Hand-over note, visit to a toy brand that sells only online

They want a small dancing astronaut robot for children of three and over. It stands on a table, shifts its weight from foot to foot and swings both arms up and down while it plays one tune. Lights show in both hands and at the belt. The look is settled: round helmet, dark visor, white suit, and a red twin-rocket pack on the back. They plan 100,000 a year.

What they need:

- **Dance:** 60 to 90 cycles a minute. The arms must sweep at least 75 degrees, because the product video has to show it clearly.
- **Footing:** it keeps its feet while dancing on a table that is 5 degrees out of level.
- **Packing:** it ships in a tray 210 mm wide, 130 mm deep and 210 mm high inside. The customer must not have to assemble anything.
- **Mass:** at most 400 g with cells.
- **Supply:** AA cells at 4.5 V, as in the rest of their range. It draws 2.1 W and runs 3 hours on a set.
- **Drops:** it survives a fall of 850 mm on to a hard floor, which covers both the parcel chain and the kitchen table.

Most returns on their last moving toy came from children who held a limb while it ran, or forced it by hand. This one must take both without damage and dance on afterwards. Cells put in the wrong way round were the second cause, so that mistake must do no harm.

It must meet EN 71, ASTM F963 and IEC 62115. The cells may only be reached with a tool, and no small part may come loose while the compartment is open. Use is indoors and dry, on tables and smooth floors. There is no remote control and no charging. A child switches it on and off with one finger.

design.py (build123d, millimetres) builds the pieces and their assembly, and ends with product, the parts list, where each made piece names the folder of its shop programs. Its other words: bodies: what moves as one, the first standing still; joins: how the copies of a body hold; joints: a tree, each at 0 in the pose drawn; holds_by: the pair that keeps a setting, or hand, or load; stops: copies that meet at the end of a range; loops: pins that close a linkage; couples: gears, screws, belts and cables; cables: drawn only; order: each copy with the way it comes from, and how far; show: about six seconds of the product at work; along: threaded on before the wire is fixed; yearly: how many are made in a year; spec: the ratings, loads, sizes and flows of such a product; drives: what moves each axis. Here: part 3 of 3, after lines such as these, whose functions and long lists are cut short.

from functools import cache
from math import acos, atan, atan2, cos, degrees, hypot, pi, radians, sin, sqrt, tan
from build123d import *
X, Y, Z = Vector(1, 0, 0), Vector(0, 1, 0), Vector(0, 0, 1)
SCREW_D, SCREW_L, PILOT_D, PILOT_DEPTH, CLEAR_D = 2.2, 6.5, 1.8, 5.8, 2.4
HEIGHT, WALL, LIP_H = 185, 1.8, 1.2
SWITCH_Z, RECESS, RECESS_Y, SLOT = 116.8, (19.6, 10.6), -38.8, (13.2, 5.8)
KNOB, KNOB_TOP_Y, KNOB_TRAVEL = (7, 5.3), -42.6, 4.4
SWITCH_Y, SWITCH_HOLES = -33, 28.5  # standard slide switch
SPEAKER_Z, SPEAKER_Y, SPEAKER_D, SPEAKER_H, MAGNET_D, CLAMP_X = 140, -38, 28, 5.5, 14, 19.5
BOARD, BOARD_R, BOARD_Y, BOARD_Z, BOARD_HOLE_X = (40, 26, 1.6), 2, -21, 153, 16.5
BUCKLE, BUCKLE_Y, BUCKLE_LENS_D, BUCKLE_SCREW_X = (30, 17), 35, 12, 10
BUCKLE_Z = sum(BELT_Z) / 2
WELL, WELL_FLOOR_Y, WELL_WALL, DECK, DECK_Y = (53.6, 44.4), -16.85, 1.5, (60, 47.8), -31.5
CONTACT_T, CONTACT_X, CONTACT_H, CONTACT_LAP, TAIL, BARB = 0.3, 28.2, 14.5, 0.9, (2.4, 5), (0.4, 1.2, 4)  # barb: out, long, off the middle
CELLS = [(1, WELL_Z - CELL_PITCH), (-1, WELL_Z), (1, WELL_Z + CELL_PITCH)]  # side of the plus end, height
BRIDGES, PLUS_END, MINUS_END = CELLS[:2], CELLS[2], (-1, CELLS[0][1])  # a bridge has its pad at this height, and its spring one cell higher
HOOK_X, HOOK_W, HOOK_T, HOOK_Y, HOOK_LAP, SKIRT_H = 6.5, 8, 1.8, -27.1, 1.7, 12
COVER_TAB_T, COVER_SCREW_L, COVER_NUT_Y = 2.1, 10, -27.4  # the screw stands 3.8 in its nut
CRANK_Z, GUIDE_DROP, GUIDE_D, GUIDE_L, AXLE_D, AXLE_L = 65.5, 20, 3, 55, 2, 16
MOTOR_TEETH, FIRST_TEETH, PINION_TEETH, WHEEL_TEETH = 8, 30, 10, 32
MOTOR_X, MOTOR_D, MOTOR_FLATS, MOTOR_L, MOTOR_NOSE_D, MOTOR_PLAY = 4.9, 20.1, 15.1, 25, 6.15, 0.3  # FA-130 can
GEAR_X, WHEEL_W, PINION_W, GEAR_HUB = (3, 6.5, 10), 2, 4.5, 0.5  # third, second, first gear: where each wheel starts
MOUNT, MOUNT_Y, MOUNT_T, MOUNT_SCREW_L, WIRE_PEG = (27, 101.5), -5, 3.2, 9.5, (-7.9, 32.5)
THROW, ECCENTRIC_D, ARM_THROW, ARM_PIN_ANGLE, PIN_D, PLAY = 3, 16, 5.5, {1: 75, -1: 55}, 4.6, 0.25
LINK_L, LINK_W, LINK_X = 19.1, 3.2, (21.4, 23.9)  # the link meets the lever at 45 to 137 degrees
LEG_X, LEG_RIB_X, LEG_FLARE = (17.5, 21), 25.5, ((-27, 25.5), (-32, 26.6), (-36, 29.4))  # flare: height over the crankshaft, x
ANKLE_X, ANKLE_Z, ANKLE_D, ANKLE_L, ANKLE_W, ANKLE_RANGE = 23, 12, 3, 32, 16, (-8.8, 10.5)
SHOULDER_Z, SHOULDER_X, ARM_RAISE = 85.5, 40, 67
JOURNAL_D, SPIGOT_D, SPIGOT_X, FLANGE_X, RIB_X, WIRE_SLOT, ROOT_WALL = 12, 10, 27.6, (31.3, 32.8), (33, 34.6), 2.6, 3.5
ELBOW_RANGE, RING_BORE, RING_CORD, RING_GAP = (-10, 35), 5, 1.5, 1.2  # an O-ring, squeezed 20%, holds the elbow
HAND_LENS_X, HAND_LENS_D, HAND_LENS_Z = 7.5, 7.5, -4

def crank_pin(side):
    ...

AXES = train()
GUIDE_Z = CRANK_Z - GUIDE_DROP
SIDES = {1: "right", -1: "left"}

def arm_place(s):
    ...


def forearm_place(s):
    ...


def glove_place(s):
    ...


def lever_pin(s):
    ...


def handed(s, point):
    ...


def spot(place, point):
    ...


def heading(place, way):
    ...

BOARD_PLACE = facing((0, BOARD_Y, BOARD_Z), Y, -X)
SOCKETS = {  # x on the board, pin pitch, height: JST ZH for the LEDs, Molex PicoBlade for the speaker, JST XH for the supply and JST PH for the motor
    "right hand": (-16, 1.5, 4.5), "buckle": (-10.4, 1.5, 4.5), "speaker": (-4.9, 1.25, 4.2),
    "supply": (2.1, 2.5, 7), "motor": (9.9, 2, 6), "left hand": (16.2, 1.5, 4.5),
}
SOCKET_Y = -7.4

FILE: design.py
# ---------------------------------------------------------------- wiring


def wire(colour, points):
    """A 30 AWG lead through (body, point) pairs."""
    spots = [Vector(p) for _, p in points]
    ways = [(spots[min(k + 1, len(spots) - 1)] - spots[max(k - 1, 0)]).normalized() for k in range(len(spots))]
    return {"d": 0.8, "finish": colour + " plastic", "through": [[body, list(p), list(way)] for (body, _), p, way in zip(points, spots, ways)]}


def fixed(*points):
    return [("frame", p) for p in points]


def socket_at(name, pin):
    """x and y on the board of pin 0 (plus) or 1 of a socket."""
    x, pitch, _ = SOCKETS[name]
    return x + (pin - 0.5) * pitch, SOCKET_Y


def plug(name, pin):
    (x, y), high = socket_at(name, pin), SOCKETS[name][2]
    return fixed(*[spot(BOARD_PLACE, (x, y - down, BOARD[2] + up)) for down, up in ((0, 1), (0, high + 1.5), (4, high + 6))])


def hand_lead(s, pin):
    name, e = SIDES[s], (pin - 0.5) * 0.9
    arm = [(33.4, e, 0), (39, e, 0), (44, e - 0.4, -1.2), (45.6, e - 3.4, -3), (48, e - 5.4, -5), (55, e - 4.2, -10.8), (60.5, e, -16), (64, e + 1.8, -18.4)]
    forearm = [(1.5, e - 5.4, -4.2), (8, e - 6, -5.5), (15, e - 5.5, -4), (22, e - 2.5, 0)]
    glove = [(1, e, 2.5), (HAND_LENS_X + (pin - 0.5) * 2.5, 0, HAND_LENS_Z + 5.8)]
    body = fixed((s * 17 + e, -8, 126), (s * 19 + e, -9.6, 107), (s * 20.4 + e, -9.8, 98), (s * 25 + e, -10.4, 93), (s * 30.5, -11, 87.6 + e),
        (s * 32.1, -7.6, SHOULDER_Z + e), (s * 32.1, -1.4, SHOULDER_Z + e))
    limb = [(f"{name} {link}", spot(place(s), handed(s, p)))
        for link, place, points in (("arm", arm_place, arm), ("forearm", forearm_place, forearm), ("forearm", glove_place, glove)) for p in points]
    return wire(("yellow", "blue")[pin], plug(name + " hand", pin) + body + limb)


def pair(name, colours, way):
    return [wire(colour, plug(name, pin) + fixed(*way(pin * 2 - 1))) for pin, colour in enumerate(colours)]


TAIL_Y, TAG_Y = WELL_FLOOR_Y + TAIL[1] - 0.3, SWITCH_Y + 8.7
MOTOR_AT = (MOTOR_X - MOTOR_L - 2.8, AXES[4][0], CRANK_Z + AXES[4][1])
CABLES = [
    wire("red", fixed((CONTACT_X, TAIL_Y, PLUS_END[1]), (26, -12.6, 88), (23, -13.2, 95), (18, -15, 105), (6, -19, 114), (0, -21.5, SWITCH_Z),
        (0, TAG_Y, SWITCH_Z))),
    wire("red", plug("supply", 0) + fixed((0, -11, 130), (4, -19, 120), (4.4, -21.5, SWITCH_Z + 0.5), (4.4, TAG_Y, SWITCH_Z))),
    wire("black", plug("supply", 1) + fixed((-10, -11, 125), (-21.5, -13, 104), (-27.5, -13.8, 93), (-29, -13.6, 75), (-29.5, -12, 61),
        (-CONTACT_X, TAIL_Y, MINUS_END[1]))),
    *pair("motor", ("red", "black"), lambda e: [(-16, 2 + 3 * e, 126), (-24, MOTOR_AT[1] - 3 + 3 * e, 114), (-26, MOTOR_AT[1] - 2.5 + 5 * e, 104),
        (MOTOR_AT[0], MOTOR_AT[1] + 7.6 * e, MOTOR_AT[2])]),
    *pair("speaker", ("white", "white"), lambda e: [(3 - e, -14, 134), (-3 * e + 1, -24, 131), (-3 * e, -31, SPEAKER_Z - 11),
        (-3 * e, SPEAKER_Y + 2.9, SPEAKER_Z - 11)]),
    *pair("buckle", ("yellow", "blue"), lambda e: [(14 - e / 2, 0, 128), (20.5 - e / 2, 10, 115), (23 - e / 2, 16, 95), (24 - e / 2, 17, 72),
        (20, 19.5, 59 + e / 2), (9, 21.5, 56 + e / 2), (2 - e * 1.25, 22.5, 58.5), (-e * 1.25, BUCKLE_Y - 9.8, BUCKLE_Z)]),
    *[hand_lead(s, pin) for s in SIDES for pin in (0, 1)],
]


# ---------------------------------------------------------------- the product


def made(material, finish, *names):
    return {name: {"folder": name.lower().replace(" ", "_"), "material": material, "finish": finish} for name in names}


def pairs(*names):
    return [f"{side} {name}" for name in names for side in ("Right", "Left")]


def copies(name, *numbers):
    return [f"{name}-{k}" for k in numbers]


def put(names, way=None, travel=25, **more):
    return {"put": [names] if isinstance(names, str) else names, **({"from": list(way), "travel": travel} if way is not None else {}), **more}


def limb_bodies(s):
    side, name, k = SIDES[s], SIDES[s].title(), 1 if s > 0 else 2
    return {
        f"{side} foot": [f"{name} boot-1", f"{name} sole-1", f"Ankle pin-{k}", *copies("Sole pad", 2 * k - 1, 2 * k), *copies("Sole screw", 2 * k - 1, 2 * k)],
        f"{side} leg": [f"Leg bar-{k}"],
        f"{side} link": [f"Arm link-{k}"],
        # The lever turns with the arm until its pawls click out
        f"{side} arm": [f"{name} upper arm-1", f"{name} arm insert-1", f"Insert screw-{k}", f"Shoulder lever-{k}"],
        f"{side} forearm": [f"{name} {piece}-1" for piece in ("sleeve back", "sleeve front", "glove back", "glove palm")] + [f"{piece}-{k}"
            for piece in ("Elbow ring", "Elbow screw", "Cuff screw", "Hand lens", "Hand LED")],
    }


def hinge(name, on, moves, at, axis=(1, 0, 0), **more):
    return {"name": name, "type": "hinge", "on": on, "moves": moves, "at": list(at), "axis": list(axis), **more}


def leg_joints(s):
    """The chain runs from the right foot up to the body, and down to the left foot. A hip counts the leg's lift."""
    side = SIDES[s]
    foot, leg = f"{side} foot", f"{side} leg"
    hip = dict(zip(("on", "moves"), (leg, "frame")[::s]), name=f"{side} hip", type="slide", at=[s * sum(LEG_X) / 2, 0, GUIDE_Z], axis=[0, 0, -s],
        range=[-THROW, THROW])
    # On the floor both ankles turn together, as the soles stay flat. One alone runs to the collar of its boot only when the toy is lifted
    ankle = hinge(f"{side} ankle", *(foot, leg)[::s], (s * ANKLE_X, 0, ANKLE_Z), (0, 1, 0), range=list(ANKLE_RANGE), holds_by="load", lifted=True)
    return [ankle, hip][::s]


def arm_joints(s):
    side, name, k = SIDES[s], SIDES[s].title(), 1 if s > 0 else 2
    return [
        hinge(f"{side} crank pin", "crank", f"{side} link", (s * LINK_X[1], *crank_pin(s))),
        hinge(f"{side} shoulder", "frame", f"{side} arm", (s * RIB_X[1], 0, SHOULDER_Z)),
        hinge(f"{side} elbow", f"{side} arm", f"{side} forearm", spot(forearm_place(s), (0, 0, 3)), heading(forearm_place(s), s * Z),
            range=list(ELBOW_RANGE), holds_by=[f"Elbow ring-{k}", f"{name} upper arm-1"]),
    ]


def limb_steps(s):
    """Leg, link and lever of one side go on to the gearbox. The arm is closed last on the leads of its glove, and its spigot pushed into the lever."""
    side, name, k, out = SIDES[s], SIDES[s].title(), 1 if s > 0 else 2, s * X
    back, hand = Vector(heading(arm_place(s), Z)), Vector(heading(glove_place(s), Z))
    return [
        {"group": f"{side} sole", "steps": [put(f"{name} sole-1"), put(copies("Sole pad", 2 * k - 1, 2 * k), -Z, 10)]},
        {"group": f"{side} leg", "steps": [
            put(f"Leg bar-{k}"), put(f"{name} boot-1", -Z, 35), put(f"Ankle pin-{k}", -Y, 50, aside={f"{name} boot-1": [0, 0, 6.5]}),
            put(f"@{side} sole", -Z, 15), put(copies("Sole screw", 2 * k - 1, 2 * k), -Z, 15)]},
        put(f"@{side} leg", out, 30), put(f"Arm link-{k}", out, 15), put(f"Crank screw-{k}", out, 15),
        put(f"Shoulder lever-{k}", out, 15), put(f"Guide screw-{k}", out, 15),
        {"group": f"{side} glove", "steps": [put(f"{name} glove palm-1"), put(f"Hand lens-{k}", hand), put(f"Hand LED-{k}", hand),
            put(f"{name} glove back-1", hand)]},
        {"group": f"{side} arm", "steps": [
            put(f"{name} upper arm-1"), put(f"{name} sleeve back-1", back, 30), put(f"Elbow ring-{k}", -back), put(f"@{side} glove", -back, 35),
            put(f"{name} arm insert-1", -back), put(f"Insert screw-{k}", -back), put(f"{name} sleeve front-1", -back, 30),
            put([f"Elbow screw-{k}", f"Cuff screw-{k}"], -back)]},
        put(f"@{side} arm", out, 15),
    ]


def dance(turns, step=30):
    """The crank turns at 73 rpm. Both soles stay on the floor, so the body sways 7.4 degrees toward the shorter leg."""
    sway = lambda a: round(degrees(atan(THROW * sin(radians(a)) / ANKLE_X)), 1)
    return [{"move": {"crank": a, **{f"{side} ankle": s * sway(a) for s, side in SIDES.items()}}, "seconds": step / CRANK_SPEED, "steady": True}
        for a in range(step, 360 * turns + 1, step)]


MOTOR_RPM, RATIO = 9000, FIRST_TEETH / MOTOR_TEETH * (WHEEL_TEETH / PINION_TEETH) ** 3
CRANK_SPEED = round(MOTOR_RPM * 6 / RATIO)
TRAIN = [("crank", "Output gear-1"), ("third gear", "Third gear-1"), ("second gear", "Second gear-1"), ("first gear", "First gear-1"),
    ("rotor", "Motor pinion-1")]
FRAME = {  # the pieces of the body, and how many of each
    **dict.fromkeys(("Rear shell", "Front shell", "Visor", "Jetpack", "Switch", "Speaker", "Speaker foam", "Speaker clamp", "Board", "Buckle lens",
        "Buckle LED"), 1),
    **dict.fromkeys(("Cover nut", "Cover screw", "Retaining washer", "Motor", "Guide rod", "End contact", "Spring contact", *pairs("gearbox half")), 1),
    **dict.fromkeys(("Ear insert", "Bridge contact",
        *[f"{name} screw" for name in ("Lens", "Switch", "Clamp", "Board", "Mounting", "Guide")]), 2),
    "Cell": 3, "Cell spring": 3, "Gear axle": 3, "Gearbox screw": 3, "Visor screw": 4, "Shell screw": 6,
}
SPRING_PLATES = ("Spring contact-1", *copies("Bridge contact", 1, 2))
WHITE, RED, BLACK, CREAM = "#f4f1ee plastic", "#ee1c12 plastic", "#101012 plastic", "#eadfc8 plastic"
MOTOR = "130 brushed DC motor 3 to 6 V, 9000 rpm at 0.8 mN m, with knurled shaft and 100 nF suppression capacitor"
SWITCH = "slide switch SPDT 50 V 1 A, 28.5 mm fixing centres"
TAPPING = {"bought": f"TAPPING {SCREW_D}x{SCREW_L}"}
FLANGED = {"bought": "washer-head tapping screw 2.2 x 5", "material": "steel", "finish": "zinc steel", "grams": 0.3,
    "threads": [{"male": True, "d": SCREW_D, "pitch": -1, "from": [0, 0, 0], "to": [0, 0, -5]}]}

product = {
    "name": "Dancing astronaut toy robot",
    "yearly": 100000,
    "pieces": {
        **made("ABS", WHITE, "Rear shell", "Front shell", "Speaker clamp", *pairs("upper arm", "sleeve back", "sleeve front", "boot")),
        **made("ABS", RED, "Jetpack", "Ear insert", "Switch knob"),
        **made("ABS", BLACK, *pairs("arm insert", "glove back", "glove palm", "sole")),
        **made("ABS", CREAM, "Leg bar", *pairs("gearbox half")),
        **made("PC", "#1c2a44 plastic", "Visor"),
        **made("PC", "clear", "Buckle lens", "Hand lens"),
        **made("acetal (POM)", "#f2f0e6 plastic", "Motor pinion", "Second gear", "Output gear", "Shoulder lever", *pairs("crank")),
        **made("PA6", "#e6dcc0 plastic", "First gear", "Third gear", "Clutch hub", "Arm link"),
        **made("TPE", BLACK, "Sole pad"),
        **made("cold-heading steel C10C", "steel", "Crankshaft"),
        **made("spring steel", "steel", "Clutch spring"),
        **made("spring steel", "nickel", "Cell spring"),
        **made("steel DC01", "nickel", "Bridge contact", "End contact", "Spring contact"),
        **made("FR4", "green", "Board"),
        "Motor": {"bought": MOTOR, "material": "steel", "finish": "zinc steel", "grams": 16},
        "Motor shaft": {"bought": MOTOR, "material": "steel", "finish": "steel", "grams": 0.8},
        "Switch": {"bought": SWITCH, "material": "steel", "finish": "blackened steel", "grams": 2},
        "Switch slider": {"bought": SWITCH, "material": "PA6", "finish": BLACK, "grams": 0.2},
        "Speaker": {"bought": "speaker 28 mm 8 ohm 0.5 W", "material": "steel", "finish": "grey plastic", "grams": 5},
        "Hand LED": {"bought": "LED 3"},
        "Buckle LED": {"bought": "LED 3"},
        "Cell": {"bought": "CELL AA"},
        "Gear axle": {"bought": f"ISO2338 {AXLE_D}x{AXLE_L}"},
        "Guide rod": {"bought": f"ISO2338 {GUIDE_D}x{GUIDE_L}"},
        "Ankle pin": {"bought": f"ISO2338 {ANKLE_D}x{ANKLE_L}"},
        "Cover screw": {"bought": f"ISO7045 M2x{COVER_SCREW_L}"},
        "Cover nut": {"bought": "INSERT M2x4"},
        "Retaining washer": {"bought": "screw retaining washer M2, 4.2 x 0.4", "material": "PA6", "finish": CREAM, "grams": 0.01},
        "Speaker foam": {"bought": "self-adhesive foam washer 12 x 6 x 2", "material": "foam", "finish": "black rubber", "grams": 0.02},
        "Elbow ring": {"bought": f"ORING {RING_BORE}x{RING_CORD}"},
        "Mounting screw": {"bought": f"TAPPING {SCREW_D}x{MOUNT_SCREW_L}"},
        "Shell screw": {**TAPPING, "finish": "brass"},
        **{f"{name} screw": TAPPING for name in ("Visor", "Lens", "Switch", "Clamp", "Board", "Gearbox", "Sole", "Insert", "Elbow", "Cuff")},
        **{f"{name} screw": FLANGED for name in ("Crank", "Guide")},
    },
    "bodies": {
        **limb_bodies(1),
        **limb_bodies(-1),
        "frame": [f"{name}-{k + 1}" for name, count in FRAME.items() for k in range(count)],
        # The output gear turns with the shaft until the clutch slips
        "crank": ["Crankshaft-1", "Output gear-1", "Clutch hub-1", "Clutch spring-1", "Right crank-1", "Left crank-1", *copies("Crank screw", 1, 2)],
        **{body: [copy] for body, copy in TRAIN[1:4]},
        "rotor": ["Motor shaft-1", "Motor pinion-1"],
        "slider": ["Switch slider-1", "Switch knob-1"],
    },
    # Glove halves and hand lenses are bonded with solvent, the LEDs with hot-melt. The contacts hold by their barbs.
    "joins": [
        ["Motor pinion-1", "Motor shaft-1", "press"],
        ["Cover nut-1", "Rear shell-1", "press"],  # a knurled insert that is melted in
        *[[plate, "Rear shell-1", "press"] for plate in (*SPRING_PLATES, "End contact-1")],
        *[[f"Cell spring-{k}", plate, "solder"] for k, plate in enumerate(SPRING_PLATES, 1)],  # lead-free soft solder, before the plate goes into the shell
        ["Speaker foam-1", "Speaker clamp-1", "glue"],
        ["Buckle LED-1", "Buckle lens-1", "glue"],
        *[[f"{name}-1", "Crankshaft-1", "press"] for name in (*pairs("crank"), "Clutch hub")],
        *[join for k, name in ((1, "Right"), (2, "Left")) for join in (
            [f"{name} glove palm-1", f"{name} glove back-1", "glue"],
            [f"Hand LED-{k}", f"Hand lens-{k}", "glue"],
            [f"Hand lens-{k}", f"{name} glove palm-1", "glue"],
            *[[pad, f"{name} sole-1", "snap"] for pad in copies("Sole pad", 2 * k - 1, 2 * k)])],
    ],
    "joints": [
        *leg_joints(1),
        *leg_joints(-1),
        *[hinge(body, "frame", body, (x, y, CRANK_Z + z)) for (body, _), x, (y, z) in zip(TRAIN, (0, *GEAR_X, MOTOR_X), AXES)],
        *arm_joints(1),
        *arm_joints(-1),
        {"name": "switch", "type": "slide", "on": "frame", "moves": "slider", "at": [0, SWITCH_Y, SWITCH_Z], "axis": [1, 0, 0],
            "range": [0, KNOB_TRAVEL], "holds_by": ["Switch slider-1", "Switch-1"]},
    ],
    "stops": [{"joint": "switch", "at": at, "between": ["Switch slider-1", "Switch-1"]} for at in (0, KNOB_TRAVEL)]
    + [{"joint": f"{side} elbow", "at": at, "between": [f"{side.title()} {piece}-1" for piece in meet]}
       for side in SIDES.values() for at, meet in zip(ELBOW_RANGE, (("sleeve back", "upper arm"), ("sleeve front", "arm insert")))],
    "loops": [loop for s, side in SIDES.items() for loop in (
        {"between": [f"{side} leg", "crank"], "type": "slot", "at": [s * sum(LEG_X) / 2, s * THROW, CRANK_Z], "axis": [1, 0, 0], "along": [0, 1, 0]},
        {"between": [f"{side} link", f"{side} arm"], "at": [s * LINK_X[1], *lever_pin(s)], "axis": [1, 0, 0]})],
    "couples": [{"follows": fast, "drive": slow, "ratio": -ratio, "between": [pinion, wheel]}
                for (slow, wheel), (fast, pinion), ratio in zip(TRAIN, TRAIN[1:], [WHEEL_TEETH / PINION_TEETH] * 3 + [FIRST_TEETH / MOTOR_TEETH])],
    # 0.8 mN m through 123:1 at 62% gives 0.06 N m; the greased clutch slips between 0.06 and 0.08 N m.
    "drives": [{"joint": "crank", "by": ["Motor-1", "Motor shaft-1"], "rated": 0.06, "peak": 0.08, "speed": CRANK_SPEED}],
    # One rail: 4.5 V from three AA cells, through the slide switch (the only stop) to J4 (XH, 3 A), the polarity guard Q1 and the fuse F1.
    # It carries 0.5 A running, 0.6 A while the clutch slips and 1.3 A for an instant at the start.
    # Motor: J5 (PH, 2 A), switched by Q2, with the diode D1. Its own fuse F2 holds 0.5 A and trips at 1 A, under the 1.2 A of a stalled rotor.
    # Speaker: J3 (PicoBlade), switched by Q3. LEDs of the right hand, buckle and left hand: J1, J2 and J6 (ZH), switched by Q4.
    # The voice chip U1 is bought with the song in its ROM; it plays from power-on, and runs motor and LEDs while it plays.
    "cables": CABLES,

    # Gears, clutch, cranks, leg slots, link eyes and shoulder posts get silicone grease as they go in; the pawls stay dry.
    # Leads come with their plugs, and are laid in as their parts go in. The cover screw cuts into its washer when first driven, and stays in it.
    "order": [
        put("Rear shell-1"), put("Cover nut-1", -Y, 10),
        put("Switch knob-1", Y, 45), put(["Switch-1", "Switch slider-1"], Y, 45), put(copies("Switch screw", 1, 2), Y, 45),
        put("Speaker-1", Y, 45), {"group": "clamp", "steps": [put("Speaker clamp-1"), put("Speaker foam-1", -Y, 10)]}, put("@clamp", Y, 45),
        put(copies("Clamp screw", 1, 2), Y, 45), put("Board-1", Y, 30), put(copies("Board screw", 1, 2), Y, 30),
        *[{"group": f"contact {k}", "steps": [put(plate), put(f"Cell spring-{k}", s * X, 10)]}
          for k, (plate, (s, _)) in enumerate(zip(SPRING_PLATES, CELLS), 1)],
        *[put(f"@contact {k}", -Y) for k in (1, 2, 3)], put("End contact-1", -Y),
        {"group": "mechanism", "steps": [
            put("Left gearbox half-1"),
            {"group": "crankshaft", "steps": [put("Crankshaft-1"), put("Clutch hub-1", -X)]},
            put("@crankshaft", X, 45), put("Left crank-1", -X, 15), put("Output gear-1", X), put("Clutch spring-1", X), put(copies("Gear axle", 1, 2, 3), X),
            {"group": "motor", "steps": [put(["Motor-1", "Motor shaft-1"]), put("Motor pinion-1", X, 10)]},
            put("@motor", X, 45), put("Third gear-1", X), put("Second gear-1", X), put("First gear-1", X),
            put("Right gearbox half-1", X), put(copies("Gearbox screw", 1, 2, 3), X), put("Right crank-1", X, 15), put("Guide rod-1", X, 60),
            *limb_steps(1), *limb_steps(-1)]},
        put("@mechanism", Y, 80), put(copies("Mounting screw", 1, 2), Y, 45), put(copies("Ear insert", 1, 2), Y),
        {"group": "front", "steps": [
            put("Front shell-1"), put("Visor-1", -Y, 55), put(copies("Visor screw", 1, 2, 3, 4), -Y, 35),
            put("Buckle lens-1", -Y, 45), put(copies("Lens screw", 1, 2), -Y, 40), put("Buckle LED-1", -Y, 40)]},
        put("@front", Y, 60), put(copies("Shell screw", *range(1, 7)), -Y, 50),
        {"group": "cover", "steps": [put("Jetpack-1"), put("Retaining washer-1", Y, 10)]},
        put(copies("Cell", 1, 2, 3), -Y), put("@cover", path=[[0, 0, -HOOK_LAP], [0, -25, 0]]), put("Cover screw-1", -Y, 20),
    ],
    "show": [
        *[{"move": {"right elbow": fold, "left elbow": fold}, "seconds": 0.6} for fold in (30, 0)],
        {"move": {"switch": KNOB_TRAVEL}, "seconds": 0.4}, {"light": True, "seconds": 0.3}, *dance(5),
    ],
    "spec": {"size": [220, 90, HEIGHT], "grams": 300, "volts": 4.5, "watts": 2.1, "run_hours": 3, "use": "toy", "drop_mm": 850},
}
